A moulding shop handles filled steel trays between presses, benches and tipping stations. One operator moves each tray, draws it off a rack, carries it over machine hoods and turns it over to empty it. Tray and contents weigh up to 25 kg, and a shift sees about 400 lifts, too many to do by hand. The shop needs a column-mounted pneumatic balancing manipulator with a roll-over fork. The operator guides it by hand, and it floats both empty and loaded.

Each tray is 750 mm long. Two pockets run its full length, each 30 mm wide and 80 mm high, with centres 90 to 120 mm apart depending on the tray. The tray's end is closed between them. The centre of mass lies at mid-length, up to 35 mm above the pockets' centreline. The hall is dry, at 5 to 40 °C. It has dried air at 0.7 MPa and no electric supply at the stations. We expect to build 300 a year.

| Need | Target or limit |
|---|---|
| Payload | 25 kg |
| Reach from column axis, at every height | 3.5 m |
| Nearest working radius | 1.2 m |
| Height of pocket centreline | 0.35 to 1.7 m |
| Turning about the column | endless |
| Tray roll | full turn, held at each quarter |
| Clear height under the arm, outside the tool | 2.0 m |
| Ceiling | 4.8 m |
| Swing behind the column | 0.65 m |
| Hand force to raise or lower | 50 N, at up to 0.5 m/s |
| Parked arm, side push at the tool's hanging point | holds 30 N |
| Pull on one handle | 150 N |
| Air failure or burst hose | load stays up |
| Runaway speed after any fault | 1.2 m/s |
| Machine mass | 700 kg |
| Floor | four M20 anchors on a 710 mm square; 900 mm square free |

---

**What the load does to the machine**

The payload weighs 245 N, but the arm's own weight governs. I estimate 44 kg for tool and fork, 31 kg for the forearm and 32 kg for the head that carries it. At full reach all this overturns the column with about 4.4 kN m. When the forearm stands square to the arm, it twists the head with about 1.7 kN m.

**Choosing the arm**

| Option | Result at the brief's limits |
|---|---|
| Rope balancer | The tray's centre lies 190 mm off the hanging point: 245 N × 0.19 m = 47 N m, which a rope cannot hold level |
| One long lifting arm | Works only near one circle; cannot come in to 1.2 m |
| Lifting arm balanced by weights alone | About 2.8 kN m on a 0.41 m tail needs 690 kg, and the balance is wrong once the tray is set down |
| Parallelogram, then a level forearm, with an air cylinder | Chosen |

The parallelogram is 1,780 mm long and keeps the head upright. The payload's lifting moment is therefore 245 × 1.78 = 437 N m with the arm level, wherever the forearm points. The elbow lies 350 mm further out and the forearm is 2,000 mm long. The arm moves from 30° below level to 25° above.

**A cylinder that balances at every height**

The cylinder pushes on a pair of link plates 260 mm out from the pivots. The link spans both arms, so both share the thrust. Load moment and thrust moment fall off together as the arm leaves level, so one pressure suits the whole lift. The cylinder leans by 1 to 3°, which upsets this by about 1.4 %: 9.5 kN × 0.014 × 260/1,780 = 19 N at the hand.

A 150 mm bore gives 17,670 mm² × 0.6 MPa = 10.6 kN, or 2.76 kN m. The rated load asks for about 9.5 kN, or 2.48 kN m. Fourteen tail weights, 78 kg in all, take off 78 × 9.81 × 0.41 = 314 N m. Without them the need would be 2.79 kN m, just beyond the cylinder. A 160 mm bore would also do, but it uses about 13 % more air a lift and takes nothing off the column.

The 25 mm rod would buckle at 49 kN even if it ran from pin to pin over 887 mm.

**Column, mast and arms**

- The 159 × 8 mm column sees 4.4 kN m / 136,000 mm³ = 32 MPa, and an estimated 110 MPa at the gussets' tips, where the welds must be ground; half a turn of the arm reverses it.
- The slew spindle is 75 mm across at its filleted shoulder: 4.4 kN m / 41,400 mm³ = 106 MPa.
- The cylinder stands on the mast's foot plate, 215 mm in front of the axis. The mast above therefore carries only 4.4 − 9.5 × 0.215 = 2.4 kN m.
- The arms are closed 100 × 80 × 3 mm boxes, because the sideways forearm twists them.
- The head's bearings sit 107 mm apart. If both pivots share the twist, each bearing takes 1.7 kN m / 0.107 m / 2 = 8 kN. A 6305 stands 11.6 kN at rest.
- The mast tube doubles as an 8.9 litre air reservoir. At the safety valve's 8 bar that is 71 bar litres, so it must be built and proved as a pressure vessel.

**Parking, and holding without air**

Slew and elbow carry no weight, so air closes their disc brakes. At the slew, a 63 mm piston gives 2.0 kN × 2 × 0.35 × 0.154 m = 216 N m, or about 195 N m after its springs.

The lift brake must work without air. Six disc springs press with 7.9 kN: 7.9 × 2 × 0.35 × 0.1276 m = 705 N m, 1.6 times the payload's moment. Opening them takes 8.5 kN. One 110 mm piston round its 50 mm stem would need 1.13 MPa, so two pistons work in tandem and open from about 0.53 MPa.

**Turning the tray over**

The fork rolls in two 6005 bearings, and a sprung lever drops into a disc with four notches. Slots in the yoke set the tines from 79 to 121 mm between centres. With the fork on its side, one tine may carry the whole load on its flat. With its own weight that makes 115 N m / 1,170 mm³ = 98 MPa. A plunger between the tines senses that the tray is home.

**Materials and processes at 300 a year**

This volume suits laser cutting, turning and welding. Only the fork covers have a forming tool of their own.

| Pieces | Material | Process |
|---|---|---|
| Base plate, fork plates, tines | S235 | laser, drill, weld |
| Head cheeks, floor and deck; cylinder end plates | S355 | laser, drill |
| Arms, forearm box | S355 box | saw, cope, weld |
| Forearm tube, handle frame | S355 tube | bend |
| Slew and elbow housings, arm hubs | S355 | turn; seats finished after welding |
| Pins | C45 | turn, grind |
| Barrel | aluminium 6061-T6 | turn, hone, hard anodise |
| Caliper jaws; cups | aluminium 6061-T6 | mill; turn |
| Swivel shaft | stainless 303 | turn |
| Weights | S235 bar | turn |
| Cabinet, tool box | DC01 | laser, fold |
| Fork covers | ABS | thermoform |

Bearings, seals, disc springs, rotary union, valves, gauges and fittings are bought.

**Air from floor to fingertips**

Air enters the column and passes a rotary union and the hollow spindle into the mast, so slewing has no end. One regulator floats the empty tool and a second caps the load signal. The load adds 1.68 kN / 17,670 mm² = 0.095 MPa. One 18 mm conduit runs under the arm, down through the hollow elbow spindle and under the forearm. At the swivel, three sealed air passages take over.

A blocking valve shuts the cylinder when the run signal goes, and a burst valve sits in its port. Flow fuses guard both directions.

**Assembly and service**

1. Weld the frames, finish their bearing seats, prove the mast and paint.
2. Fit the slew unit to the mast and lower both onto the column.
3. Fit the slew and lift brakes and the cylinder, then the lower and the upper arm. Slotted shims take up the welded fork's tolerance.
4. Add head and forearm, then swivel, tool and fork.
5. Clamp on the weights, fit the cabinet, set the pressures and level the head.

The lift brake is drawn open with an M8 screw, and slides out to the rear once its two foot bolts are removed. Its sector unbolts from the arm.

**Check against the brief**

| Target | Verdict |
|---|---|
| Payload 25 kg | Not yet shown: 10.6 kN available, about 9.5 needed by estimated masses; seal friction, the catch and the moved controls have to be added to the sum |
| Reach 3.5 m | Met: 3.89 m at the lowest position, 4.13 m level |
| Radius 1.2 m | Met: 1.08 m at worst |
| Pocket height 0.35 to 1.7 m | Met: 0.28 to 1.92 m |
| Endless turning; quarter-turn roll | Met: no slew stop; 245 N × 0.035 m = 9 N m puts 150 N on the lever's 12 × 5 mm tooth, or 2.5 MPa |
| Pockets 90 to 120 mm apart | Met: 79 to 121 mm; the faced tines, 16 × 70 mm, enter the 30 × 80 mm pockets |
| Clear height 2.0 m | Met: 2.23 m under the conduit; only the bend down to the tool hangs lower |
| Ceiling 4.8 m | Met: 4.29 m |
| Rear swing 0.65 m | Met: 0.55 m |
| Hand force 50 N at 0.5 m/s | To be tested; geometry takes 19 N, seals add friction |
| Parked, 30 N | Met by estimate while there is air: 195 N m / 4.13 m = 47 N. Once the air that the brake valve's check traps in the brakes has leaked away, the arm swings free; the buyer must say whether it needs spring-closed brakes |
| Handle pull 150 N | Met: 150 × 0.665 m / 1,020 mm³ = 98 MPa, where S355 yields at 355 |
| Load stays up | To be tested; see below |
| Runaway 1.2 m/s | Missed if the barrel fails: 2,480 − 705 = 1,775 N m drives the arm down. Other faults to be tested; fuses set for about 1.0 m/s empty |
| Mass 700 kg | Met: 480 kg by a first estimate, about 550 kg by the pieces as drawn |
| Anchors, floor space | Met: 800 mm base, holes on 710 mm |
| 400 lifts a shift | Not shown: stress ranges reach 220 MPa at the gussets' tips and about 117 MPa at the tines' roots, where a full roll also reverses the 19 MPa from their own weight. Weld fatigue has to be worked out, and these pieces thickened if it falls short, before an endurance test |
| 5 to 40 °C, no electric supply | All controls are pneumatic; the bought valves' temperature ranges have to be checked |

These weak spots remain:

- The lift brake holds the payload's moment, not the whole arm's. If the piston seal or the barrel itself fails, the arm sinks. At a friction of 0.30 the brake falls to 605 N m. A pair of spring-closed rod locks, one on each side of the cylinder, must take the full 9.5 kN whenever the run signal goes or the cylinder's pressure drops clearly below what the empty tool needs; room, margin and closing time have to be worked out.
- The balance does not follow the contents as they pour out. The operator must park the machine before tipping, and trim the load's regulator before moving on. Rolling the fork must park the machine by itself, and run must stay locked until the load pressure is reset; that circuit has to be worked out.
- The tray is not clamped. If it slides 12 mm, the plunger stops the machine, but only friction holds the tray. The fork needs a catch that locks the tray on until it is set down.
- With the fork at 1.7 m, the lowest push button is at 2.04 m, a stretch for a short operator, and the load's regulator is higher still. A second stop button must sit just above the fork, and load, release, run and the regulator must come down within reach as well.

The model that follows has none of these four changes yet, and all four hold up its release, as do the sums still open in the table.

design.py (build123d, millimetres) builds the pieces and their assembly, and ends with product, the parts list, where each made piece names the folder of its shop programs. Its other words: bodies: what moves as one, the first standing still; joins: how the copies of a body hold; joints: a tree, each at 0 in the pose drawn; stops: copies that meet at the end of a range; loops: pins that close a linkage; springs: their two ends; cables: drawn only; order: each copy with the way it comes from, and how far; show: about six seconds of the product at work; stands: false if it is held, hung or bolted down; mounted: what a wall, door or bench holds; carries: the load of its use; yearly: how many are made in a year; spec: the ratings, loads, sizes and flows of such a product; drives: what moves each axis; tools: tool points with their payload. Part 1 of 5:

FILE: design.py
"""Column-mounted pneumatic balancing manipulator with a roll-over fork, 25 kg."""

from collections import namedtuple
from functools import cache
from math import asin, atan2, cos, degrees, hypot, pi, radians, sin, tan

from build123d import *


# ------------------------------------------------------------------ pose and ranges
BASE_TURN, DROOP, ELBOW_TURN, TOOL_TURN = -24.5, 23.6, 211.8, -56.5
LIFT_DOWN, LIFT_UP = 30, 25  # the arms' limits from level; the stop nut sets the upper one
ELBOW_SWING = 150  # to each side of straight out
PAYLOAD_KG, SUPPLY_BAR, MANIFOLD_BAR, RELAY_BAR = 25, 7, 6.5, 6  # the relay gives this much at full flow

# ------------------------------------------------------------------ base and column
BASE_W, BASE_T, ANCHOR_D, ANCHOR_PITCH = 800, 15, 25, 710
BASE_OPENING = 140  # under the column, which it drains
GUSSET_T, GUSSET_TOP, GUSSET_HEEL, GUSSET_TOE, GUSSET_WINDOW, GUSSET_LAND = 10, 290, 150, 280, 125, 35
GUSSET_HOLE_D, GUSSET_HOLE_IN = 6, 20
COLUMN_D, COLUMN_WALL = 159, 8
COLUMN_BEVEL = 6.5  # at its top; filled by the flange's weld
FLANGE_Z, FLANGE_D, FLANGE_T, FLANGE_PCD, FLANGE_BOLTS = 2050, 230, 20, 196, 6
INLET_Z, INLET_TURN, INLET_SCREW, BLANK_Z, BLANK_D = 1430, 20, (20, 1.5), 1795, 14

# ------------------------------------------------------------------ slew unit; bearings are bore, outside, width
SLEW_D, SLEW_SPIGOT, SLEW_BORE, SLEW_BOTTOM, SLEW_TOP = 127, 122, 86, 1950, 2195
SLEW_UPPER, SLEW_LOWER = (75, 105, 20), (60, 95, 23)  # 32915 and 32012
SLEW_UPPER_Z, SLEW_LOWER_Z = 2162, 1988  # the shoulders that their cups bear on
SLEW_RELIEF, SHOULDER_L = 98.5, 15  # the relief clears the upper bearing's cage, and runs down to the lower cup's shoulder
SLEW_UPPER_SEAL, SLEW_LOWER_SEAL = (85, 105, 10), (75, 95, 10)
SLEW_SPACER, SLEW_NUT = 12, (60, 80, 13.4)  # self-locking nut GUK 60
SPINDLE_END, SPINDLE_SPIGOT, SPINDLE_RISE = 1936, 96, 12  # it rises above the foot plate for a weld of 10
SPINDLE_COLLAR_D, SPINDLE_COLLAR_T, SEAT_FILLET, COLLAR_FILLET, STANDPIPE_L = 100, 8, 1, 3, 150
UNION_D, UNION_FLATS, UNION_NECK, UNION_L, UNION_STAY_R, UNION_STAY_T, UNION_STAY_DROP = 42, 36, 14, 56, 54, 4, 74  # inside the column
DISC_T, SLEW_DISC_D, SLEW_DISC_PCD, SLEW_STOP_R = 8, 340, 116, 118
STOP_HOLES, STOP_HOLE_D = 12, 12.5

# ------------------------------------------------------------------ mast and fork
FOOT_Z, FOOT_T, FOOT_W, FOOT_NOSE = 2213, 20, 156, 255
MAST_D, MAST_WALL, MAST_PORT_Z, DRAIN_Z = 140, 5, 2865, 2278
MAST_BEVEL = 3.5  # filled by the welds
PORT_SOCKET_D, PORT_SOCKET_L, PORT_THREAD_L = 18, 12, 10
FORK_Z, FORK_BASE_T, FORK_BASE_W, FORK_BASE_L = 2925, 20, 170, 336
UPRIGHT_Y, UPRIGHT_T, UPRIGHT_W = 110, 10, 160
PIVOT_Z, ARM_GAP = 3472, 260
RIB_X, RIB_T, RIB_H = 42, 10, 575
BLOCK_W, BLOCK_T, LEVEL_SCREW_Y, LEVEL_TRAVEL = 50, 20, 132, 8  # levelling device
COVER_W, COVER_DEPTH, COVER_WALL, COVER_LEAN, COVER_DRAFT, COVER_R = 170, 58, 3, 1.6, 3, 8
COVER_SCREWS = (75, 545)  # above the fork's base
BRAKE_FOOT_L, BRAKE_FOOT_T, BRAKE_FOOT_FROM, BRAKE_FOOT_TO, BRAKE_BOLT_X, BRAKE_BOLT_Y = 166, 10, 20, 88, 68, 68

# ------------------------------------------------------------------ parallelogram
ARM_L, ARM_W, ARM_H, ARM_WALL, ARM_R, ARM_SHORT = 1780, 80, 100, 3, 5, 7
HUB_D, HUB_BORE, MAST_HUB_L, HEAD_HUB_L = 95, 56, 208, 132
MAIN_BEARING, LINK_BEARING = (25, 62, 17), (20, 52, 15)  # 6305 and 6304
MAIN_SLEEVE_D, LINK_SLEEVE_D, SPACER_T, PIN_PLAY = 35, 28, 6, 0.05
BEARING_RECESS, SHIM_D, SHIM_T = 4, 56, 5  # shims of 4 to 6 are picked to fill the welded forks
WASHER_D, SMALL_WASHER_D, WASHER_T = 40, 32, 4
PIN_NECK = 6  # a pin's thread begins this deep, so that its screw stretches over more than a diameter
LINK_AT, LINK_DROP, LINK_W, LINK_T, LINK_EYE_R, BOSS_D, BOSS_BORE, BOSS_L = 260, 160, 80, 15, 28, 68, 45, 172
TAIL_L, TAIL_T, TAIL_END_R, TAIL_CREST, TAIL_NOSE, TAIL_KEEL = 410, 8, 42, 105, 150, 80
WEIGHT_D, WEIGHT_T, WEIGHT_HOLE, OUTER_WEIGHTS, WEIGHT_ROD = 170, 32, 17, 6, 560
SECTOR_R, SECTOR_Y, SECTOR_FROM, SECTOR_TO = 152, 62, 189, 354
SECTOR_BORE, CARRIER_R, SECTOR_BOLT_R, SECTOR_BOLT_STEP, LIFT_PAD_X, LIFT_PAD_DROP = 120, 88, 74, 34, -12, 127
ARM_CLIPS, ARM_CLIP_Y = (400, 790, 1170, 1560), -24

# ------------------------------------------------------------------ cylinder; heights run along its axis from the foot pin
CYLINDER_X, CYLINDER_Z = 215, 2275
BORE, BARREL_D, ROD_D = 150, 158, 25
LEAD_IN, LEAD_ANGLE = 4, 20  # for seals
PLATE_W, PLATE_T, PLATE_LOW, PLATE_HIGH = 160, 15, 45, 543
PLUG_T, PLUG_SPIGOT, GLAND_D, GLAND_H, TIE_PITCH, TIE_L = 28, 14, 45, 20, 124, 540
PISTON_T, ROD_SPIGOT, ROD_TOP, ROD_THREAD, TOMMY_Z = 45, 28, 634, 45, 620
BASE_BUFFER, BASE_PIN_X, BASE_PIN_D, BASE_PIN_L, BASE_PIN_OUT, BASE_PORT_R = (100, 40), 58, 8, 20, 8, 58
CROSSHEAD_D, TRUNNION_D, TRUNNION_BUSH_D, CLEVIS_D, EYE_BUSH_D, EYE_T, EYE_R, LUG_T = 45, 30, 34, 22, 25, 25, 25, 15
EYE_PLAY = 2.5  # between the welded lugs
STOP_ROD_Y, STOP_ROD_L, EAR_W, EAR_Y, EAR_ROOT = 138, 470, 59, 173, 26
STOP_BUFFER, STOP_WASHER = (11.6, 44, 30), (13.5, 44, 4)  # bore, outside, length
GUARD_W, GUARD_DEPTH, GUARD_L, GUARD_T, GUARD_HOLE_D, GUARD_HOLE_Z = 64, 63, 520, 2, 8, 40

# ------------------------------------------------------------------ calipers; z runs from the disc's middle toward the cylinder, x away from the disc's axis
# A spring is wire, outside, coils and free length; screws are their size and their place to each side in x and y.
Caliper = namedtuple("Caliper", "pad width front back low throat slot_low bore cup top cap_t screw screws_at guide_y anvil anvil_head anvil_end")
SMALL = Caliper(pad=24, width=48, front=-20, back=48, low=-30, throat=20, slot_low=-14, bore=63, cup=70, top=100, cap_t=8,
                screw=5, screws_at=(29, 29), guide_y=48, anvil=12, anvil_head=4, anvil_end=-42)  # column and elbow, closed by air
CAP_W, FLUTE_W, FLUTE_DEPTH = 76, 16, 6
STRAP_L, STRAP_W, STRAP_T, STRAP_AT, STRAP_PITCH = 27, 16, 2, (33, 20), 14
CUP_ROOF, RETURN_SPRING = 86, (3.2, 34, 3, 38)
# The lift's, inside the fork, is closed by springs: 7.9 kN on two linings at 0.35 hold 705 N m, 1.6 times the payload's 437
LARGE = Caliper(pad=50, width=64, front=-28, back=62, low=-34, throat=31, slot_low=-18, bore=110, cup=118, top=135, cap_t=10,
                screw=6, screws_at=(28, 58), guide_y=74, anvil=16, anvil_head=8, anvil_end=-44)
THROAT_FILLET = 5  # in the large jaw; it ends clear of anvil and piston
DISC_SPRING, DISC_SPRINGS, SPRING_SHIM = (51, 100, 2.7), 6, (85, 105, 2)  # DIN 2093 C 100 in series, 37.2 free: 8.5 kN open, 8.1 closed
# Two pistons in tandem, 165 cm2 in all, open it from 5.3 bar on. A stage is its stem, and the heights of its cup's floor, its piston's head and its cup's rim
Stage = namedtuple("Stage", "stem floor low high rim")
FIRST, SECOND = Stage(LARGE.pad, 54, 64, 74, 78), Stage(25, 94, 99, 111, LARGE.top)  # the second can travel 5, which leaves 2.6 for wear
STAGE_SPIGOT, STAGE_SOCKET, STAGE_WAY, STAGE_WAY_R = 2, 9, 4, 42
CROSS_WAY, CROSS_DROP, STEM_WELL = 3, 7.5, (35, 7)  # a cross hole lies 6 clear of its head; a well in the second floor keeps the upper one open
PAD_T, PAD_GAP, PAD_INSET = 4, 1.2, 16
JAW_SEAT, JAW_TOP, SLOT_HIGH, CUP_FLOOR, BRAKE_PISTON_T, CAP_EYE = 34, 46, 8, 44, 16, 8
GUIDE_D, GUIDE_L, GUIDE_THREAD_L, GUIDE_EAR, BRACKET_T, BRACKET_W, LIFT_BRACKET_W = 10, 30, 13, 10, 12, 124, (170, 140)
GUIDE_SPRING = (1.4, 14, 5, 28)

# ------------------------------------------------------------------ cabinet
SHEET = 1.5
LOCK_WASHER = (5.3, 9, 1)  # bore, outside, thickness; under the M5 screws that hold thin sheet
CABINET_W, CABINET_H, CABINET_DEPTH, DOOR_LIP = 374, 469, 150, 20
CABINET_X, CABINET_Y, CABINET_Z = -14, -150, 2570
SADDLE_W, SADDLE_T, SADDLE_RISE, SADDLE_PITCH = 100, 12, 160, 70
PANEL_W, PANEL_H, PANEL_T, PANEL_GAP, VALVE_T = 326, 350, 4, 10, 45
PANEL_WINDOW = (120, 110, 80, -38)  # width, height and place; behind the filter's bowl
HINGE_RISE, DOOR_SWING, LOCK_X, LOCK_D, KEEPER_T, RATING_W, RIVET_PITCH = 160, 110, 149, 16, 3, 120, 108
ENTRY_Z = 65  # hose entries, from the cabinet's back
SIDE_HOLE_D, SIDE_HOLES = 5, (55, 102)  # in the hinge side, above the floor
CABINET_ENTRIES = ((-150, 1, 26), (154, 1, 20), (-30, -1, 20), (-100, -1, 12), (10, -1, 12), (70, -1, 12), (-122, 1, 12))  # place, roof or floor, hole
VENT_D, VENTS = 10, [(x, z) for x in range(95, 171, 15) for z in (45, 85)]  # in the floor, for the relay's exhaust

# ------------------------------------------------------------------ head and elbow; head sizes run from its upper pin
ELBOW_X, HEAD_L, HEAD_TOP, HEAD_UNDER, HEAD_KNEE, HEAD_CHIN = 350, 428, 48, -124, 200, (75, -215)
CHEEK_Y, CHEEK_T, CHEEK_R, WEB_T, DECK_T, DECK_Z, DECK_L = 72, 8, 50, 8, 12, -50, 150
ELBOW_D, ELBOW_BORE, ELBOW_L, ELBOW_RISE = 100, 62, 192, 72  # the housing begins ELBOW_RISE above the forearm's axis
ELBOW_LOWER, ELBOW_UPPER, ELBOW_SEAL, ELBOW_NUT = (50, 80, 20), (40, 68, 19), (60, 80, 8), (40, 56, 12.3)  # 32010, 32008, GUK 40
ELBOW_LOWER_Z, ELBOW_UPPER_Z, ELBOW_RELIEF, ELBOW_WAY, ELBOW_MOUTH, ELBOW_HEAD_D = 30, 161, 73, 24, (44, 32), 76
DUST_CAP_D, DUST_CAP_H, PRY_D, PRY_GAP = 84, 9, 74, 2.5
CAP_RING, CAP_RING_Z, CAP_GROOVE = (64, 2), -4, (64.4, 2.7)  # O-ring bore and cord; groove root and width, for 11 % squeeze
ELBOW_DISC_D, ELBOW_DISC_PCD, PEG_R = 270, 90, 75
DISC_PIN_D, DISC_PIN_L = 3, 16  # in the middle of the housing's 10 mm wall
# A buffer to each side takes the loaded forearm's 40 J at 1 m/s in 12.5 mm, with 7.5 kN; the box would meet the cheek after 16. Behind the forearm
ELBOW_BUFFER, ELBOW_STUD, BUFFER_R, BUFFER_Z, BUFFER_LUG_T = (50, 40), (10, 28), 240, 15, 12

# ------------------------------------------------------------------ forearm
REACH, DROP = 2000, 680
BOX_W, BOX_WALL, BOX_R, BOX_BACK, BOX_END, BACK_PLATE_T, END_PLATE_T = 100, 4, 8, -60, 775, 6, 15
TUBE_D, TUBE_WALL, TUBE_R, TUBE_IN, TUBE_SLANT = 80, 3, 240, 10, 370
TOOL_FLANGE_D, TOOL_FLANGE_T, TOOL_PCD, TOOL_PILOT = 150, 10, 122, 60
BOX_CLIPS, TUBE_CLIP_X, TUBE_CLIP_Z = (140, 750), 1410, -523
CONDUIT_D, CLIP_RISE = 18, 22

# ------------------------------------------------------------------ swivel and tool; heights run from the tool flange
SWIVEL_D, SWIVEL_L, SWIVEL_FLANGE_T, SWIVEL_BORE = 100, 137, 25, 50
SWIVEL_UPPER, SWIVEL_LOWER, SWIVEL_NUT = (25, 52, 15), (55, 80, 13), (25, 38, 10.5)  # 6205, 6911, GUK 25
SWIVEL_PORTS, SWIVEL_RINGS = (-108, -92, -76), (-116, -100, -84, -68)
SWIVEL_ROOT, UNDERCUT_W, UNDERCUT_DEPTH = 44.7, 5, 0.75  # the turning rings are squeezed 12 %
PASSAGE_TURNS, PASSAGE_R, OUTLET_Z = (45, -45, -135), 15.5, -151
COLLAR_D, COLLAR_LOW, SHAFT_END, SOCKET_HOLE, SOCKET_PCD = 90, -165, -169, 20, 74  # the screws' heads leave 7 for the post's weld; behind the hoses
POST_W, POST_WALL, POST_R, POST_TOP, POST_LOW, POST_CAP_T, POST_CLIP_Z = 50, 4, 6, -177, -671, 3, -445
POST_X, LOWER_POST_TOP, LOWER_POST_END, BEAM_Z = -260, -607, -1320, -642
STEM_W, STEM_WALL, STEM_R, STEM_TOP, STEM_SHORT, STEM_BOLTS = 40, 3, 4, -1040, 29.5, (-1067, -1265)
STEM_BUSH = (8.4, 14, 44)  # bore, outside, length
HANDLE_D, HANDLE_WALL, HANDLE_R, HANDLE_X, HANDLE_Y, HANDLE_TOP, HANDLE_END = 25, 3, 66, -372, 275, -464, -1129
RAIL_D, RAIL_R, RAIL_X, RAIL_Y, RAIL_TOP, RAIL_LOW = 10, 12, -315, 245, -535, -1117
STAY_T, STAY_NECK, TAB_T, TAB_W, TAB_H, BUTTON_Y = 15, 44, 3, 72, 46, 205
NEAR_BUTTONS, FAR_BUTTONS = (-572, -626, -958, -1017), (-618, -680, -1015)
BUNDLE_D, BUNDLE_OFF, TIE_W, NEAR_TIES, FAR_TIES = 12, (6, 13), 4.8, (-599, -910), (-580, -910)  # hoses beside the rails
SHIELD_W, SHIELD_H, SHIELD_T, SHIELD_Y, SHIELD_Z, SELECTOR_AT = 105, 225, 5, -197, -772, (-362, -595)
TOOL_BOX_W, TOOL_BOX_H, TOOL_BOX_DEPTH, TOOL_BOX_Z, TOOL_BOX_GAP = 120, 225, 80, -346, 22
LID_DEPTH, LID_FACE, LID_SCREW_Z, GAUGE_D, GAUGE_Y, LOGIC_T, LOGIC_PITCH = 40, 105, 72, 63, -21, 60, 170
BOX_ENTRY_Z, BOX_ENTRIES = 40, ((0, 1, 12), *((x, -1, 20) for x in (-42, -14, 14, 42)))  # place, top or bottom, hole

# ------------------------------------------------------------------ fork; x runs along the tines from the swivel's axis
ROLL_Z, ROLL_D, ROLL_BORE, ROLL_BACK, ROLL_L, ROLL_FLANGE_D = -1360, 68, 38, -295, 70, 60
ROLL_BEARING, ROLL_SEAL = (25, 47, 12), (25, 42, 7)  # 6005; the load feeler's air crosses the joint between two seals
INDEX_D, INDEX_T, INDEX_PCD, NOTCH_R, NOTCHES = 120, 6, 58, 55, 4
YOKE_X, YOKE_T, YOKE_W, YOKE_H, YOKE_PCD, YOKE_SPIGOT = -209, 12, 196, 76, 44, 6
TINE_Y, TINE_L, TINE_H, TINE_T, TINE_TAPER, TINE_TIP, FACING_T, FACING_OVER = 52, 757, 70, 10, 130, 26, 6, 8
TINE_FOOT_T, TINE_FOOT_DOWN, TINE_BOLT_Y, TINE_BOLT_Z, FACING_SCREWS = 10, 75, 82, (20, -20), (50, 260, 470, 680)
TINE_LAND = 10  # foot and facing leave this much for the inner of the tine's two 7 mm fillets
FEELER_SCREW, FEELER_THREAD_L, FEELER_OUT, FEELER_WAY, FEELER_HOLE_Z = (12, 1), 12, 12, 5, -700  # its plunger stands out past the tines' feet
BAR_X, BAR_D, BAR_WALL, BAR_L, GRIP_D, GRIP_L, BAR_HUB_D, BAR_HUB_L, BAR_BOLT_X = -405, 22, 2, 510, 30, 120, 40, 40, -320
STIRRUP_W, STIRRUP_H, STIRRUP_DEPTH, STIRRUP_T = 120, 45, 92, 5
LATCH_X, LATCH_Y, LATCH_T, LATCH_SWING, LATCH_BACK, LATCH_SPRING_Y = -350, -78, 5, 8, 10, -38
LATCH_LUG_T, LATCH_GAP, LATCH_PIN_D, LATCH_STOP_D, LATCH_PIN_L = 8, 5.6, 8, 6, 22
LATCH_SPRING, PILOT_D, PILOT_L = (1.2, 12, 9, 48), 8, 30

# Bearing seats: P7 for taper cups and N7 for outer rings; k5 for the roll shaft; g6 on the upright spindles, whose load turns with them.
CUP_FIT, HOUSING_FIT, SHAFT_FIT, SPINDLE_FIT = -0.04, -0.02, 0.01, -0.02
BUSH_FIT = 0.03  # wrapped bushes to ISO 3547 come oversize for an H7 bore
# Pipe threads to ISO 228: outside diameter and pitch.
G18, G14, G38 = (9.73, 0.907), (13.16, 1.337), (16.66, 1.337)
# ISO metric sizes: coarse pitch, across flats, hexagon head, nut, cap head, hexagon socket.
Metric = namedtuple("Metric", "pitch flats head nut cap socket")
M = {3: Metric(0.5, 5.5, 2, 2.4, 5.5, 2.5), 4: Metric(0.7, 7, 2.8, 3.2, 7, 3), 5: Metric(0.8, 8, 3.5, 4.7, 8.5, 4), 6: Metric(1, 10, 4, 5.2, 10, 5),
     8: Metric(1.25, 13, 5.3, 6.8, 13, 6), 10: Metric(1.5, 16, 6.4, 8.4, 16, 8), 12: Metric(1.75, 18, 7.5, 10.8, 18, 10),
     14: Metric(2, 21, 8.8, 12.8, 21, 12), 16: Metric(2, 24, 10, 14.8, 24, 14), 20: Metric(2.5, 30, 12.5, 18, 30, 17)}

# ------------------------------------------------------------------ sizes that follow
X, Y, Z = Vector(1, 0, 0), Vector(0, 1, 0), Vector(0, 0, 1)
MAST_Z = FOOT_Z + FOOT_T
MAST_L = FORK_Z - FORK_BASE_T - MAST_Z
COLUMN_L = FLANGE_Z - FLANGE_T - BASE_T
LINK_Y = BOSS_L / 2 + SPACER_T
PAD_Z = DISC_T / 2 + PAD_GAP
SLEW_PAD_R, ELBOW_PAD_R = (d / 2 - PAD_INSET for d in (SLEW_DISC_D, ELBOW_DISC_D))
BARREL_LOW, BARREL_HIGH = PLATE_LOW + PLATE_T + PLUG_T, PLATE_HIGH - PLUG_T
BASE_TOP, LEAD_RISE = BARREL_LOW + PLUG_SPIGOT, LEAD_IN * tan(radians(LEAD_ANGLE))
DOOR_W, DOOR_H = (size + 4 * SHEET + 0.2 for size in (CABINET_W, CABINET_H))
LID_W, LID_H = (size + 2 * SHEET + 0.4 for size in (TOOL_BOX_W, TOOL_BOX_H))
TAB_X = RAIL_X + RAIL_D / 2
RAIL_SPAN = hypot(RAIL_X - HANDLE_X, HANDLE_Y - RAIL_Y)
TINE_X = YOKE_X + YOKE_T + TINE_FOOT_T
STIRRUP_X = ROLL_BACK - BAR_HUB_L
SHAFT_X = STIRRUP_X + 3
STEM_X = POST_X + (POST_W - STEM_W) / 2 - POST_WALL  # against the post's front wall
LATCH_SPRING_L = LATCH_X - LATCH_BACK - BAR_X - BAR_D / 2


def polar(r, angle):
    return r * cos(radians(angle)), r * sin(radians(angle))


def ring_of(count, pcd, first=0):
    return [polar(pcd / 2, first + 360 * k / count) for k in range(count)]


def crosshead_offset(elevation):
    """From the cylinder's foot pin to the crosshead, with the arms so far above level."""
    out, up = polar(LINK_AT, elevation)
    return Vector(out - CYLINDER_X, 0, PIVOT_Z + up - ARM_GAP - LINK_DROP - CYLINDER_Z)


CYLINDER_L = crosshead_offset(-DROOP).length
STROKE_IN, STROKE_OUT = (crosshead_offset(e).length - CYLINDER_L for e in (-LIFT_DOWN, LIFT_UP))
PISTON_AT = round(BASE_TOP + BASE_BUFFER[1] - STROKE_IN)  # it lands on its buffer at the lowest point
ROD_LOW = PISTON_AT + PISTON_T - ROD_SPIGOT


# ================================================================== modelling helpers
def belt(*circles):
    """The face inside a line that runs anticlockwise round circles (x, y, r); r = 0 is a corner, r < 0 a hollow."""
    pairs = list(zip(circles, circles[1:] + circles[:1]))
    headings = [atan2(b[1] - a[1], b[0] - a[0]) + asin((a[2] - b[2]) / hypot(b[0] - a[0], b[1] - a[1])) for a, b in pairs]
    touch = lambda c, heading: (c[0] + c[2] * sin(heading), c[1] - c[2] * cos(heading))
    edges = []
    for k, (a, b) in enumerate(pairs):
        before, after = headings[k - 1], headings[k]
        if a[2]:
            turn = (after - before) % (2 * pi) if a[2] > 0 else -((before - after) % (2 * pi))
            edges.append(Edge.make_three_point_arc(touch(a, before), touch(a, before + turn / 2), touch(a, after)))
        edges.append(Edge.make_line(touch(a, after), touch(b, after)))
    return Face(Wire(edges))


def outline(*corners):
    """The face inside corners (x, y) or (x, y, radius), taken anticlockwise."""
    circles = []
    for k, corner in enumerate(corners):
        here = Vector(corner[:2])
        back, on = ((Vector(corners[i % len(corners)][:2]) - here).normalized() for i in (k - 1, k + 1))
        r = corner[2] if len(corner) > 2 else 0
        centre = here + (back + on).normalized() * (r / sin(radians(back.get_angle(on)) / 2)) if r else here
        circles.append((centre.X, centre.Y, r if on.cross(back).Z > 0 else -r))
    return belt(*circles)


def both_sides(*half):
    """A whole outline from its half above the x axis, given from +x to -x."""
    return outline(*half, *((c[0], -c[1], *c[2:]) for c in reversed(half)))


def stepped(outside, inside=(), start=0, edge=0.5):
    """Half section of a turned piece, from steps (diameter, up to z[, chamfer]). Corners that stand out are chamfered, but not at grooves."""
    def run(steps, outward):
        points, low = [], start
        for k, (d, high, *size) in enumerate(steps):
            for z, near in ((low, k - 1), (high, k + 1)):
                beyond = 2 * near - k
                at_end = not 0 <= near < len(steps)
                drop = 1e3 if at_end else (d - steps[near][0]) / 2 * outward
                groove = not at_end and 0 <= beyond < len(steps) and outward > 0 and steps[beyond][0] > steps[near][0]
                c = min(size[0] if size else edge, round(0.6 * drop, 1)) if d and drop > 0.2 and not groove else 0
                pair = [(d / 2 - c * outward, z), (d / 2, z + (c if z == low else -c))] if c else [(d / 2, z)]
                points += pair if z == low else pair[::-1]
            low = high
        return points
    return profile(*run(outside, 1), *run(inside or [(0, outside[-1][1])], -1)[::-1])


def profile(*points):
    """Half section from points (r, z)."""
    return Face(Wire.make_polygon([(r, 0, z) for r, z in points]))


def pierce(d, *centres):
    """Round holes in the sketch that is open."""
    with Locations(*centres):
        Circle(d / 2, mode=Mode.SUBTRACT)


def peg(d, length, at=(0, 0, 0), along=Z, mode=Mode.ADD):
    """A round boss on the part that is open."""
    add(Solid.make_cylinder(d / 2, length, Plane(at, z_dir=along)), mode=mode)


def block(w, h, low, high, x=0, y=0, mode=Mode.ADD):
    with Locations((x, y, (low + high) / 2)):
        Box(w, h, high - low, mode=mode)


def hexagon(flats, low, high, mode=Mode.ADD):
    """A hexagon with turned corners, or a hexagon socket."""
    corner = flats / cos(pi / 6) / 2
    prism = Solid.extrude(Face(Wire.make_polygon([(*p, low) for p in ring_of(6, 2 * corner)])), Z * (high - low))
    if mode == Mode.ADD:
        c = (corner + 0.1 - flats / 2 + 0.2) * tan(pi / 6)
        prism &= Solid.revolve(profile((0, low), (flats / 2 - 0.2, low), (corner + 0.1, low + c), (corner + 0.1, high - c), (flats / 2 - 0.2, high), (0, high)), 360, Axis.Z)
    add(prism, mode=mode)


# A drilled hole: its mouth, direction, size and depth; tapped with pitch to thread, reamed, countersunk to sink, blind or through, opened to clear its screw as deep as neck.
Bore = namedtuple("Bore", "at along d depth pitch thread ream sink blind neck", defaults=(0, 0, False, 0, False, 0))


def tapped(at, along, size, depth, blind=False):
    d, pitch = size if isinstance(size, tuple) else (size, M[size].pitch)
    return Bore(tuple(at), tuple(along), d, depth + (round(3 * pitch) if blind else 0), pitch, depth, blind=blind)


def reamed(x, y, d, thickness):
    return Bore((x, y, thickness), (0, 0, -1), d, thickness, ream=True, sink=d + 1)


def sunk(x, y, screw, thickness):
    return Bore((x, y, thickness), (0, 0, -1), round(1.1 * screw, 1), thickness, sink=round(2.24 * screw, 1))


def drilled(at, along, d, depth, blind=False):
    return Bore(tuple(at), tuple(along), d, depth, blind=blind)


def core_size(hole):
    """The drill that a hole takes."""
    return round((hole.d - hole.pitch) * 20) / 20 if hole.pitch else hole.d


def neck_size(hole):
    """The drill that clears a hole's screw."""
    return hole.d + 1


def drill(holes):
    """Cuts drilled holes into the part that is open."""
    for hole in holes:
        r, core = hole.d / 2, core_size(hole) / 2
        mouth = [(hole.sink / 2, -0.5), (hole.sink / 2, 0), (r, hole.sink / 2 - r)] if hole.sink else [(r, -0.5)]
        if hole.neck:
            clear = neck_size(hole) / 2
            mouth = [(clear, -0.5), (clear, hole.neck), (r, hole.neck + (clear - r) * tan(radians(31)))]
        if not hole.blind:
            floor = [(r, hole.depth + 0.5), (0, hole.depth + 0.5)]
        else:
            floor = ([(r, hole.thread), (core, hole.thread)] if hole.pitch else []) + [(core, hole.depth), (0, hole.depth + core * tan(radians(31)))]
        add(Plane(hole.at, z_dir=hole.along) * Solid.revolve(profile((0, -0.5), *mouth, *floor), 360, Axis.Z), mode=Mode.SUBTRACT)


def box_section(w, h, wall, r, plane=Plane.XY):
    with BuildSketch(plane) as section:
        RectangleRounded(w, h, r)
        RectangleRounded(w - 2 * wall, h - 2 * wall, r - wall, mode=Mode.SUBTRACT)
    return section.sketch


def tube_section(d, wall, plane=Plane.XY):
    with BuildSketch(plane) as section:
        Circle(d / 2)
        Circle(d / 2 - wall, mode=Mode.SUBTRACT)
    return section.sketch


def fold(turn, out, length, height, t, closed=0):
    """Folds a flange up from the sheet that is open, with an inside radius of t. Its outside lies at out, in the direction turn; closed lengthens it into the corners."""
    bend = Solid.revolve(Face(Wire.make_polygon([(out - 2 * t, y, z) for y, z in ((-length / 2, 0), (length / 2, 0), (length / 2, t), (-length / 2, t))])), 90, Axis((out - 2 * t, 0, 2 * t), -Y))
    leg = Solid.make_box(t, length + 2 * closed, height - 2 * t, Plane((out - t, -length / 2 - closed, 2 * t)))
    add([Rot(0, 0, turn) * bend, Rot(0, 0, turn) * leg])


def tray(w, h, depth, t=SHEET):
    """A sheet with four flanges."""
    block(w - 4 * t, h - 4 * t, 0, t)
    for turn, out, length in ((0, w, h), (90, h, w), (180, w, h), (270, h, w)):
        fold(turn, out / 2, length - 4 * t, depth, t, closed=t - 0.3)


def channel(w, length, depth, t):
    block(w - 4 * t, length, 0, t)
    for turn in (0, 180):
        fold(turn, w / 2, length, depth, t)


def sleeve(bore, outside, length, edge=0.5):
    with BuildPart() as part:
        revolve(stepped([(outside, length)], [(bore, length)], edge=edge), Axis.Z)
    return part.part


def coil(spring, length):
    wire, outside = spring[:2]
    with BuildPart() as part:
        extrude(tube_section(outside, wire), length)
    return part.part


# ================================================================== base, column and slew unit
def make_base_plate():
    with BuildPart() as part:
        with BuildSketch():
            RectangleRounded(BASE_W, BASE_W, 8)
            with GridLocations(ANCHOR_PITCH, ANCHOR_PITCH, 2, 2):
                Circle(ANCHOR_D / 2, mode=Mode.SUBTRACT)
            pierce(BASE_OPENING, (0, 0))
        extrude(amount=BASE_T)
    return part.part


def make_gusset():
    r = COLUMN_D / 2
    with BuildPart() as part:
        with BuildSketch():
            add(outline((GUSSET_HEEL, 0), (GUSSET_TOE, 0), (r + GUSSET_LAND, GUSSET_TOP, 6), (r, GUSSET_TOP), (r, GUSSET_WINDOW)))
            pierce(GUSSET_HOLE_D, (r + GUSSET_HOLE_IN, GUSSET_TOP - GUSSET_HOLE_IN))
        extrude(amount=GUSSET_T)
    return part.part


COLUMN_HOLES = [tapped((COLUMN_D / 2, 0, INLET_Z - BASE_T), -X, INLET_SCREW, COLUMN_WALL + 1), drilled((COLUMN_D / 2, 0, BLANK_Z - BASE_T), -X, BLANK_D, COLUMN_WALL + 1)]


def make_column():
    """Its top is welded to the flange through the whole wall, as the bolts' washers leave no room for a full fillet."""
    with BuildPart() as part:
        extrude(tube_section(COLUMN_D, COLUMN_WALL), COLUMN_L)
        chamfer(part.faces().sort_by(Axis.Z)[-1].outer_wire().edges(), COLUMN_BEVEL)
        drill(COLUMN_HOLES)
    return part.part


FLANGE_HOLES = ring_of(FLANGE_BOLTS, FLANGE_PCD)


def make_slew_flange():
    with BuildPart() as part:
        with BuildSketch():
            Circle(FLANGE_D / 2)
            pierce(SLEW_SPIGOT + 0.4, (0, 0))
            pierce(15.5, *FLANGE_HOLES)
        extrude(amount=FLANGE_T)
    return part.part


SLEW_DISC_SCREWS = ring_of(8, SLEW_DISC_PCD)
SLEW_HOUSING_HOLES = [*(tapped((*p, SLEW_TOP - SLEW_BOTTOM), -Z, 5, 15, blind=True) for p in SLEW_DISC_SCREWS), tapped((UNION_STAY_R, 0, 0), Z, 6, 15, blind=True)]


def make_slew_housing():
    length = SLEW_TOP - SLEW_BOTTOM
    outside = [(SLEW_SPIGOT, FLANGE_Z + FLANGE_T - SLEW_BOTTOM), (SLEW_D, length)]
    inside = [(SLEW_LOWER[1] + CUP_FIT, SLEW_LOWER_Z - SLEW_BOTTOM), (SLEW_BORE, SLEW_LOWER_Z + SHOULDER_L - SLEW_BOTTOM),
              (SLEW_RELIEF, SLEW_UPPER_Z - SLEW_BOTTOM, 0.5), (SLEW_UPPER[1] + CUP_FIT, length)]
    with BuildPart() as part:
        revolve(stepped(outside, inside, edge=1), Axis.Z)
        drill(SLEW_HOUSING_HOLES)
    return part.part


def brake_disc(d, bore, stop_r, holes):
    """A brake disc with its ring of holes for stop pegs."""
    with BuildPart() as part:
        with BuildSketch():
            Circle(d / 2)
            pierce(bore, (0, 0))
            pierce(STOP_HOLE_D, *ring_of(STOP_HOLES, 2 * stop_r))
        extrude(amount=DISC_T)
        drill(holes)
    return part.part


SLEW_DISC_HOLES = [sunk(*p, 5, DISC_T) for p in SLEW_DISC_SCREWS]


def make_slew_disc():
    return brake_disc(SLEW_DISC_D, SLEW_UPPER_SEAL[0] + 2 * COLLAR_FILLET + 2, SLEW_STOP_R, SLEW_DISC_HOLES)


SLEW_NUT_TOP = SLEW_LOWER_Z - SLEW_LOWER[2] - SLEW_SPACER
SLEW_THREAD_L = SLEW_NUT_TOP + 2 - SPINDLE_END
SLEW_SCREW, AIR_WAY, PIPE_DEPTH = (SLEW_NUT[0], 2), round(G38[0] - G38[1], 1), 16
SPINDLE_TOP, SPINDLE_COLLAR_Z, SPINDLE_SHOULDER = MAST_Z + SPINDLE_RISE, FOOT_Z - SPINDLE_COLLAR_T, SLEW_UPPER_Z + SLEW_UPPER[2]
SPINDLE_FILLETS = [(SLEW_UPPER[0] + SPINDLE_FIT, SPINDLE_SHOULDER, SEAT_FILLET), (SLEW_UPPER_SEAL[0], SPINDLE_COLLAR_Z, COLLAR_FILLET)]  # diameter, height, radius


def make_slew_spindle():
    """It carries the boom's 4.4 kN m at 106 MPa, so its shoulders are filleted. The air rises through it."""
    steps = [(SLEW_NUT[0], SPINDLE_END + SLEW_THREAD_L, 1.5), (SLEW_NUT[0] - 3, SPINDLE_END + SLEW_THREAD_L + 5), (SLEW_LOWER[0] + SPINDLE_FIT, SLEW_LOWER_Z + 2),
             (SLEW_UPPER[0] - 3, SLEW_UPPER_Z - 2), (SLEW_UPPER[0] + SPINDLE_FIT, SPINDLE_SHOULDER), (SLEW_UPPER_SEAL[0], SPINDLE_COLLAR_Z),
             (SPINDLE_COLLAR_D, FOOT_Z, 0.5), (SPINDLE_SPIGOT, SPINDLE_TOP)]
    length = SPINDLE_TOP - SPINDLE_END
    bore = [(G38[0], PIPE_DEPTH, 0.5), (AIR_WAY, length - PIPE_DEPTH, 0), (G38[0], length, 0.5)]
    with BuildPart() as part:
        revolve(stepped([(d, z - SPINDLE_END, *c) for d, z, *c in steps], bore, edge=1), Axis.Z)
        for d, z, r in SPINDLE_FILLETS:
            fillet(part.edges().filter_by(GeomType.CIRCLE).sort_by_distance((0, d / 2, z - SPINDLE_END))[0], r)
    return part.part


def make_union_stay():
    """Hangs under the slew housing, and keeps the union's case from turning by its flats"""
    with BuildPart() as part:
        with BuildSketch():
            add(belt((0, 0, UNION_D / 2 + 10), (UNION_STAY_R, 0, 6.5)))
            Rectangle(UNION_D + 1, UNION_FLATS + 1, mode=Mode.SUBTRACT)
            pierce(6.6, (UNION_STAY_R, 0))
        extrude(amount=UNION_STAY_T)
    return part.part


def make_slew_spacer():
    return sleeve(SLEW_LOWER[0] + 0.1, SLEW_LOWER_SEAL[0], SLEW_SPACER)


# ================================================================== mast and fork
NOTCH_HALF = SMALL.width / 2 + 1


def guide_holes(cal, x, thickness):
    return [tapped((x, way * cal.guide_y, thickness), -Z, 8, thickness) for way in (-1, 1)]


FOOT_HOLES = guide_holes(SMALL, -SLEW_PAD_R, FOOT_T)


def make_foot_plate():
    """Carries the mast tube, the cylinder in front and the slew caliper behind. It is the reservoir's floor."""
    tail, notch = -SLEW_PAD_R - 18, -SLEW_PAD_R - SMALL.front + 3
    with BuildPart() as part:
        with BuildSketch():
            add(both_sides((FOOT_NOSE, 45, 10), (60, FOOT_W / 2, 100), (-60, FOOT_W / 2, 100), (tail, BRACKET_W / 2, 6), (tail, NOTCH_HALF), (notch, NOTCH_HALF, 3)))
            pierce(SPINDLE_SPIGOT + 0.4, (0, 0))
        extrude(amount=FOOT_T)
        drill(FOOT_HOLES)
    return part.part


MAST_PORTS = [((0, -1, 0), MAST_PORT_Z), ((0, 1, 0), MAST_PORT_Z), ((0, -1, 0), DRAIN_Z)]  # outlet, safety valve, drain
MAST_HOLES = [drilled(Vector(way) * (MAST_D / 2) + Z * (z - MAST_Z), -Vector(way), PORT_SOCKET_D + 0.2, MAST_WALL + 1) for way, z in MAST_PORTS]


def make_mast_tube():
    """The air reservoir. Both ends are welded through the whole wall, and a threaded socket is welded into each hole."""
    with BuildPart() as part:
        revolve(stepped([(MAST_D, MAST_L, MAST_BEVEL)], [(MAST_D - 2 * MAST_WALL, MAST_L, 0)]), Axis.Z)
        drill(MAST_HOLES)
    return part.part


BRAKE_BOLTS = [(way * BRAKE_BOLT_X, BRAKE_BOLT_Y) for way in (-1, 1)]
FORK_BASE_HOLES = [tapped((*p, FORK_BASE_T), -Z, 10, FORK_BASE_T) for p in BRAKE_BOLTS]


def make_fork_base():
    with BuildPart() as part:
        with BuildSketch():
            RectangleRounded(FORK_BASE_W, FORK_BASE_L, COVER_R)
        extrude(amount=FORK_BASE_T)
        drill(FORK_BASE_HOLES)
    return part.part


UPRIGHT_HOLES = [reamed(0, PIVOT_Z - FORK_Z, MAIN_BEARING[0], UPRIGHT_T)]


def make_upright():
    half = UPRIGHT_W / 2
    with BuildPart() as part:
        with BuildSketch():
            add(belt((-half, 0, 0), (half, 0, 0), (0, PIVOT_Z - FORK_Z, half)))
            with Locations((0, PIVOT_Z - ARM_GAP - FORK_Z)):
                SlotOverall(MAIN_BEARING[0] + LEVEL_TRAVEL, MAIN_BEARING[0] + 0.2, mode=Mode.SUBTRACT)
        extrude(amount=UPRIGHT_T)
        drill(UPRIGHT_HOLES)
    return part.part


def cover_face(height, inside=0):
    """How far the cover's leaning face stands off the fork's inner face."""
    return COVER_DEPTH - height * tan(radians(COVER_LEAN)) - inside / cos(radians(COVER_LEAN))


def rib_depth(height):
    return cover_face(height, COVER_WALL) - UPRIGHT_T


RIB_IN = Vector(polar(-1, COVER_LEAN))
RIB_HOLES = [tapped((LEVEL_SCREW_Y - UPRIGHT_Y - UPRIGHT_T, PIVOT_Z - ARM_GAP - FORK_Z, RIB_T), -Z, 12, RIB_T),
             *(tapped(Vector(cover_face(h) - UPRIGHT_T, h, RIB_T / 2) + RIB_IN * COVER_WALL, RIB_IN, 5, 11, blind=True) for h in COVER_SCREWS)]


def make_rib():
    """Stiffens an upright, takes a levelling screw and carries the cover."""
    with BuildPart() as part:
        extrude(outline((0, 0), (rib_depth(0), 0), (rib_depth(RIB_H), RIB_H, 6), (0, RIB_H)), RIB_T, Z)
        drill(RIB_HOLES)
    return part.part


BLOCK_HOLES = [reamed(0, 0, MAIN_BEARING[0], BLOCK_T)]


def make_levelling_block():
    with BuildPart() as part:
        with BuildSketch():
            RectangleRounded(BLOCK_W, BLOCK_W, 4)
        extrude(amount=BLOCK_T)
        drill(BLOCK_HOLES)
    return part.part


COVER_OUT = Vector(0, sin(radians(COVER_LEAN)), cos(radians(COVER_LEAN)))
COVER_HOLES = [drilled((x, h, cover_face(h)), -COVER_OUT, 6, COVER_WALL + 0.5) for h in COVER_SCREWS for x in (-RIB_X, RIB_X)]


def cover_form(inside, below=0, past=10):
    """The cover's outside, or with inside its hollow; it runs on past the open end and below the rim."""
    half = COVER_W / 2 - inside / cos(radians(COVER_DRAFT)) + below * tan(radians(COVER_DRAFT))
    with BuildPart() as form:
        extrude(Pos(0, 0, -below) * belt((-half, -past, 0), (half, -past, 0), (0, PIVOT_Z - FORK_Z, half)), COVER_DEPTH + below + 5, Z, taper=COVER_DRAFT)
        split(bisect_by=Plane((0, 0, cover_face(0, inside)), z_dir=COVER_OUT), keep=Keep.BOTTOM)
        fillet(form.faces().sort_by(Axis.Z)[-1].edges().sort_by(Axis.Y)[1:], COVER_R - inside)
    return form.part


def make_fork_cover():
    with BuildPart() as part:
        add(cover_form(0))
        add(cover_form(COVER_WALL, below=1), mode=Mode.SUBTRACT)
        split(bisect_by=Plane.XZ.offset(-1), keep=Keep.BOTTOM)
        drill(COVER_HOLES)
    return part.part


CLEVIS_HOLES = [reamed(0, 0, CLEVIS_D, LUG_T)]


def make_clevis_lug():
    with BuildPart() as part:
        extrude(belt((-32, MAST_Z - CYLINDER_Z, 0), (32, MAST_Z - CYLINDER_Z, 0), (0, 0, EYE_R)), LUG_T, Z)
        drill(CLEVIS_HOLES)
    return part.part


SADDLE_HOLES = [tapped((x, CABINET_Y, SADDLE_T / 2), Y, 8, 20, blind=True) for x in (-SADDLE_PITCH / 2, SADDLE_PITCH / 2)]


def make_saddle():
    """Stands off the mast tube and carries the cabinet."""
    half = SADDLE_W / 2
    with BuildPart() as part:
        with BuildSketch():
            add(outline((-half, CABINET_Y, 3), (half, CABINET_Y, 3), (half, -54), (-half, -54)))
            pierce(MAST_D, (0, 0))
        extrude(amount=SADDLE_T)
        drill(SADDLE_HOLES)
    return part.part

ELBOW_BRACKET_HOLES, LIFT_BRACKET_HOLES = (guide_holes(cal, 0, BRACKET_T) for cal in (SMALL, LARGE))


def make_lift_brake_foot():
    """Its slots centre the caliper on the sector. Unbolted, the brake slides out of the fork to the rear."""
    with BuildPart() as part:
        with BuildSketch():
            with Locations((0, (BRAKE_FOOT_FROM + BRAKE_FOOT_TO) / 2)):
                RectangleRounded(BRAKE_FOOT_L, BRAKE_FOOT_TO - BRAKE_FOOT_FROM, 6)
            with Locations(*BRAKE_BOLTS):
                SlotOverall(17, 11, rotation=90, mode=Mode.SUBTRACT)
        extrude(amount=BRAKE_FOOT_T)
    return part.part


def make_lift_brake_bracket():
    """Stands on its foot; x runs down from the linings."""
    foot, notch = PIVOT_Z - ARM_GAP - LIFT_PAD_DROP - FORK_Z - BRAKE_FOOT_T, LARGE.width / 2 + 1
    top, low = (w / 2 for w in LIFT_BRACKET_W)
    with BuildPart() as part:
        extrude(both_sides((foot, low), (16, top, 20), (-16, top, 8), (-16, notch), (LARGE.back + 3, notch, 3)), BRACKET_T, Z)
        drill(LIFT_BRACKET_HOLES)
    return part.part


# ================================================================== pivots, arms and weights
def end_hole(z, way, screw):
    return tapped((0, 0, z), Z * way, screw, 2 * screw + 4, blind=True)._replace(neck=PIN_NECK)


def pin_holes(length, screw):
    return [end_hole(way * length / 2, -way, screw) for way in (1, -1)]


def pivot_pin(d, length, screw):
    """A ground pin, tapped at both ends."""
    with BuildPart() as part:
        revolve(stepped([(d - PIN_PLAY, length / 2)], start=-length / 2, edge=1), Axis.Z)
        drill(pin_holes(length, screw))
    return part.part


# Each pin is a little shorter than what it holds, so that its screws clamp the stack. The clevis has no spacers: its washers seat on the pin, and leave the eye free.
MAST_STACK, LEVEL_STACK, HEAD_STACK, LINK_STACK = UPRIGHT_Y + UPRIGHT_T, UPRIGHT_Y + UPRIGHT_T + BLOCK_T, CHEEK_Y + CHEEK_T, LINK_Y + LINK_T
CLEVIS_STACK = (EYE_T + EYE_PLAY) / 2 + LUG_T
MAST_PIN, LEVELLING_PIN, HEAD_PIN = ((MAIN_BEARING[0], 2 * half - 1, 10) for half in (MAST_STACK, LEVEL_STACK, HEAD_STACK))
LINK_PIN, CLEVIS_PIN = (LINK_BEARING[0], 2 * LINK_STACK - 1, 8), (CLEVIS_D, 2 * CLEVIS_STACK - 0.1, 8)


def make_mast_pin():
    return pivot_pin(*MAST_PIN)


def make_levelling_pin():
    return pivot_pin(*LEVELLING_PIN)


def make_head_pin():
    return pivot_pin(*HEAD_PIN)


def make_link_pin():
    return pivot_pin(*LINK_PIN)


def make_clevis_pin():
    return pivot_pin(*CLEVIS_PIN)


MAIN_SEAT_L, LINK_SEAT_L = (bearing[2] + BEARING_RECESS for bearing in (MAIN_BEARING, LINK_BEARING))
TUBE_NECK = 3


def distance_tube(bearing, neck, hub_bore, length):
    """The hub's bore holds it on the axis until the pin is in; its necks bear on the inner rings."""
    with BuildPart() as part:
        revolve(stepped([(neck, TUBE_NECK), (hub_bore - 1, length - TUBE_NECK), (neck, length)], [(bearing[0] + 1, length)]), Axis.Z)
    return part.part


def make_mast_distance_tube():
    return distance_tube(MAIN_BEARING, MAIN_SLEEVE_D, HUB_BORE, MAST_HUB_L - 2 * MAIN_SEAT_L)


def make_head_distance_tube():
    return distance_tube(MAIN_BEARING, MAIN_SLEEVE_D, HUB_BORE, HEAD_HUB_L - 2 * MAIN_SEAT_L)


def make_link_distance_tube():
    return distance_tube(LINK_BEARING, LINK_SLEEVE_D, BOSS_BORE, BOSS_L - 2 * LINK_SEAT_L)


def hub_spacer(bearing, neck, length):
    """The hub's mouth holds it on the axis until the pin is in; its neck bears on the inner ring."""
    with BuildPart() as part:
        revolve(stepped([(bearing[1] - 0.5, length - 1), (neck, length)], [(bearing[0] + 0.2, length)], edge=0.3), Axis.Z)
    return part.part


def make_pivot_spacer():
    """Thin enough to drop in between hub and fork, and then into the hub's mouth."""
    return hub_spacer(MAIN_BEARING, MAIN_SLEEVE_D, BEARING_RECESS + SPACER_T - SHIM_T)


def make_link_spacer():
    return hub_spacer(LINK_BEARING, LINK_SLEEVE_D, BEARING_RECESS + SPACER_T)


def make_pivot_shim():
    """Slotted, so that it drops over the pin."""
    slot = MAIN_BEARING[0] + 0.5
    with BuildPart() as part:
        with BuildSketch() as blank:
            Circle(SHIM_D / 2)
            with Locations((0, -SHIM_D / 2)):
                SlotCenterToCenter(SHIM_D, slot, rotation=90, mode=Mode.SUBTRACT)
            fillet(blank.vertices().group_by(Axis.Y)[0], 3)
        extrude(amount=SHIM_T)
    return part.part


def make_pin_washer():
    return sleeve(10.5, WASHER_D, WASHER_T)


def make_small_pin_washer():
    return sleeve(8.5, SMALL_WASHER_D, WASHER_T)


def bearing_hub(d, bore, length, bearing, recess=BEARING_RECESS):
    """A tube with a bearing seat in each end."""
    half, seat, width = length / 2, bearing[1] + HOUSING_FIT, bearing[2] + recess
    with BuildPart() as part:
        revolve(stepped([(d, half)], [(seat, width - half), (bore, half - width), (seat, half)], start=-half, edge=0.8), Axis.Z)
    return part.part


def make_mast_hub():
    return bearing_hub(HUB_D, HUB_BORE, MAST_HUB_L, MAIN_BEARING)


def make_head_hub():
    return bearing_hub(HUB_D, HUB_BORE, HEAD_HUB_L, MAIN_BEARING)


def make_link_boss():
    return bearing_hub(BOSS_D, BOSS_BORE, BOSS_L, LINK_BEARING)


ARM_SEATS = [(0, HUB_D), (LINK_AT, BOSS_D + 0.3), (ARM_L, HUB_D)]
UPPER_ARM_HOLES = [tapped((x, ARM_CLIP_Y, -ARM_H / 2), Z, 3, ARM_WALL) for x in ARM_CLIPS]


def arm_tube(holes):
    """Box section, coped to a hub at each end and pierced for the link boss."""
    with BuildPart() as part:
        extrude(box_section(ARM_W, ARM_H, ARM_WALL, ARM_R, Plane.YZ.offset(ARM_SHORT)), ARM_L - 2 * ARM_SHORT)
        for x, d in ARM_SEATS:
            peg(d, 2 * ARM_W, (x, -ARM_W, 0), Y, Mode.SUBTRACT)
        drill(holes)
    return part.part


def make_upper_arm():
    return arm_tube(UPPER_ARM_HOLES)


def make_lower_arm():
    return arm_tube([])


def make_tail_plate():
    """Wraps the back of the mast hub and runs out on top of the arm."""
    r, top = HUB_D / 2, ARM_H / 2
    with BuildPart() as part:
        with BuildSketch():
            add(belt((-TAIL_L, 0, TAIL_END_R), (-190, -245, -200), (-40, 30 - TAIL_KEEL, 30), (-5, -TAIL_KEEL + 6, 0), (-5, 0, 0), (ARM_SHORT - 1, 0, 0),
                     (ARM_SHORT - 1, top, 0), (TAIL_NOSE, top, 0), (TAIL_NOSE, top + 5, 0), (0, TAIL_CREST - 70, 70)))
            pierce(2 * r, (0, 0))
            pierce(WEIGHT_HOLE, (-TAIL_L, 0))
        extrude(amount=TAIL_T)
    return part.part


def make_weight():
    with BuildPart() as part:
        revolve(stepped([(WEIGHT_D, WEIGHT_T, 3)], [(WEIGHT_HOLE, WEIGHT_T, 0)]), Axis.Z)
    return part.part


SECTOR_MIDDLE = (SECTOR_FROM + SECTOR_TO) / 2
SECTOR_BOLTS = [polar(SECTOR_BOLT_R, SECTOR_MIDDLE + k * SECTOR_BOLT_STEP) for k in range(-2, 3)]
SECTOR_HOLES = [tapped((*p, DISC_T), -Z, 8, DISC_T) for p in SECTOR_BOLTS]


def fan(r):
    """The sector's angle out to a radius, in the sketch that is open."""
    Circle(r)
    add(outline((0, 0), *(polar(2 * r, a) for a in (SECTOR_FROM, SECTOR_MIDDLE, SECTOR_TO))), mode=Mode.INTERSECT)


def make_brake_sector():
    """A wearing part: it unbolts from its carrier and turns out of the caliper."""
    with BuildPart() as part:
        with BuildSketch():
            fan(SECTOR_R)
            pierce(SECTOR_BORE, (0, 0))
        extrude(amount=DISC_T)
        drill(SECTOR_HOLES)
    return part.part


def make_sector_carrier():
    """Welded to the lower arm's hub"""
    with BuildPart() as part:
        with BuildSketch():
            fan(CARRIER_R)
            Circle(HUB_D / 2 + 12)
            pierce(HUB_D + 0.3, (0, 0))
            pierce(8.4, *SECTOR_BOLTS)
        extrude(amount=DISC_T)
    return part.part


LINK_HOLES = [reamed(0, y, LINK_BEARING[0], LINK_T) for y in (0, -ARM_GAP)]
LINK_EYE = (0, -ARM_GAP - LINK_DROP)


def make_link_plate():
    top, middle, eye = (0, 0, LINK_W / 2), (0, -ARM_GAP, LINK_W / 2), (*LINK_EYE, LINK_EYE_R)
    with BuildPart() as part:
        with BuildSketch():
            add(belt(top, middle, eye, middle))
            pierce(TRUNNION_BUSH_D, LINK_EYE)
        extrude(amount=LINK_T)
        drill(LINK_HOLES)
    return part.part


# ================================================================== balancing cylinder
TIE_RODS = [(x * TIE_PITCH / 2, y * TIE_PITCH / 2) for x in (-1, 1) for y in (-1, 1)]
END_PLATE_HOLES = [tapped((0, EAR_Y, PLATE_T / 2), -Y, 5, 10, blind=True)]
BASE_PINS = [(way * BASE_PIN_X, 0) for way in (-1, 1)]
BOTTOM_PLATE_HOLES = END_PLATE_HOLES + [reamed(*p, BASE_PIN_D, PLATE_T) for p in BASE_PINS]


def end_plate(openings, holes):
    """Square, with an ear for the travel stop and its guard."""
    half, ear = PLATE_W / 2, EAR_W / 2
    with BuildPart() as part:
        with BuildSketch():
            side = [(half, -half, 12), (half, half, 12), (ear + EAR_ROOT, half, 15), (ear, half + EAR_ROOT, 15), (ear, EAR_Y, 3)]
            add(outline(*side, *((-x, y, r) for x, y, r in reversed(side))))
            pierce(11, *TIE_RODS)
            for d, centre in openings:
                pierce(d, centre)
        extrude(amount=PLATE_T)
        drill(holes)
    return part.part


def make_bottom_plate():
    """Two pins centre the cylinder on it, and clock its port."""
    return end_plate([], BOTTOM_PLATE_HOLES)


def make_top_plate():
    return end_plate([(GLAND_D + 0.4, (0, 0)), (14, (0, STOP_ROD_Y))], END_PLATE_HOLES)


EYE_HOLES = [reamed(0, 0, EYE_BUSH_D, EYE_T)]


def make_cylinder_eye():
    with BuildPart() as part:
        extrude(belt((0, 0, EYE_R), (35, PLATE_LOW, 0), (-35, PLATE_LOW, 0)), EYE_T, Z)
        drill(EYE_HOLES)
    return part.part


def make_barrel():
    """Faced square, with a lead-in for the seals at each end. Its bore is honed and hard anodised."""
    length, r, rim = BARREL_HIGH - BARREL_LOW, BORE / 2, BARREL_D / 2
    with BuildPart() as part:
        revolve(profile((r, LEAD_IN), (r + LEAD_RISE, 0), (rim - 0.3, 0), (rim, 0.3), (rim, length - 0.3), (rim - 0.3, length), (r + LEAD_RISE, length), (r, length - LEAD_IN)), Axis.Z)
    return part.part


BASE_RING_Z, BUFFER_STUD = PLUG_T + 8, 18
BUFFER_HOLE = tapped((0, 0, PLUG_T + PLUG_SPIGOT), -Z, 12, BUFFER_STUD + 3, blind=True)
CYLINDER_BASE_HOLES = [tapped((0, -BARREL_D / 2, PLUG_T / 2), Y, G38, 14)._replace(depth=BARREL_D / 2 - BASE_PORT_R + 6, blind=True),
                       drilled((0, -BASE_PORT_R, PLUG_T + PLUG_SPIGOT), -Z, 12, PLUG_SPIGOT + PLUG_T / 2, blind=True),
                       *(drilled((*p, 0), Z, BASE_PIN_D + 0.1, BASE_PIN_OUT + 2, blind=True) for p in BASE_PINS)]


def make_cylinder_base():
    spigot = BORE - 0.1
    with BuildPart() as part:
        revolve(stepped([(BARREL_D, PLUG_T), (spigot, BASE_RING_Z - 2), (BORE - 4.8, BASE_RING_Z + 2), (spigot, PLUG_T + PLUG_SPIGOT, 1)]), Axis.Z)
        drill([BUFFER_HOLE, *CYLINDER_BASE_HOLES])
    return part.part


VENT_Z = PLUG_SPIGOT + PLUG_T / 2
CYLINDER_HEAD_HOLES = [tapped((0, -BARREL_D / 2, VENT_Z), Y, G14, 11)._replace(depth=24, blind=True), drilled((0, 20 - BARREL_D / 2, 0), Z, 6, VENT_Z, blind=True)]
ROD_BUSH, WIPER = (ROD_D, 28, 30), (ROD_D, 35, 7)


def make_cylinder_head():
    top = PLUG_SPIGOT + PLUG_T + GLAND_H
    with BuildPart() as part:
        revolve(stepped([(BORE - 0.1, PLUG_SPIGOT, 1), (BARREL_D, PLUG_SPIGOT + PLUG_T), (GLAND_D, top)],
                        [(ROD_D + 1, PLUG_SPIGOT), (ROD_BUSH[1], top - WIPER[2]), (WIPER[1], top)]), Axis.Z)
        drill(CYLINDER_HEAD_HOLES)
    return part.part


PISTON_SCREW, ROD_SCREW = (16, 1.5), (20, 1.5)
PISTON_HOLES = [tapped((0, 0, PISTON_T), -Z, PISTON_SCREW, ROD_SPIGOT + 3, blind=True)]
PISTON_SEAL, GUIDE_STRIP = (BORE - 15, BORE, 10), (BORE - 3.1, BORE - 0.1, 15)  # bore, outside, width
PISTON_SEAL_Z, GUIDE_STRIP_Z = 5, 22
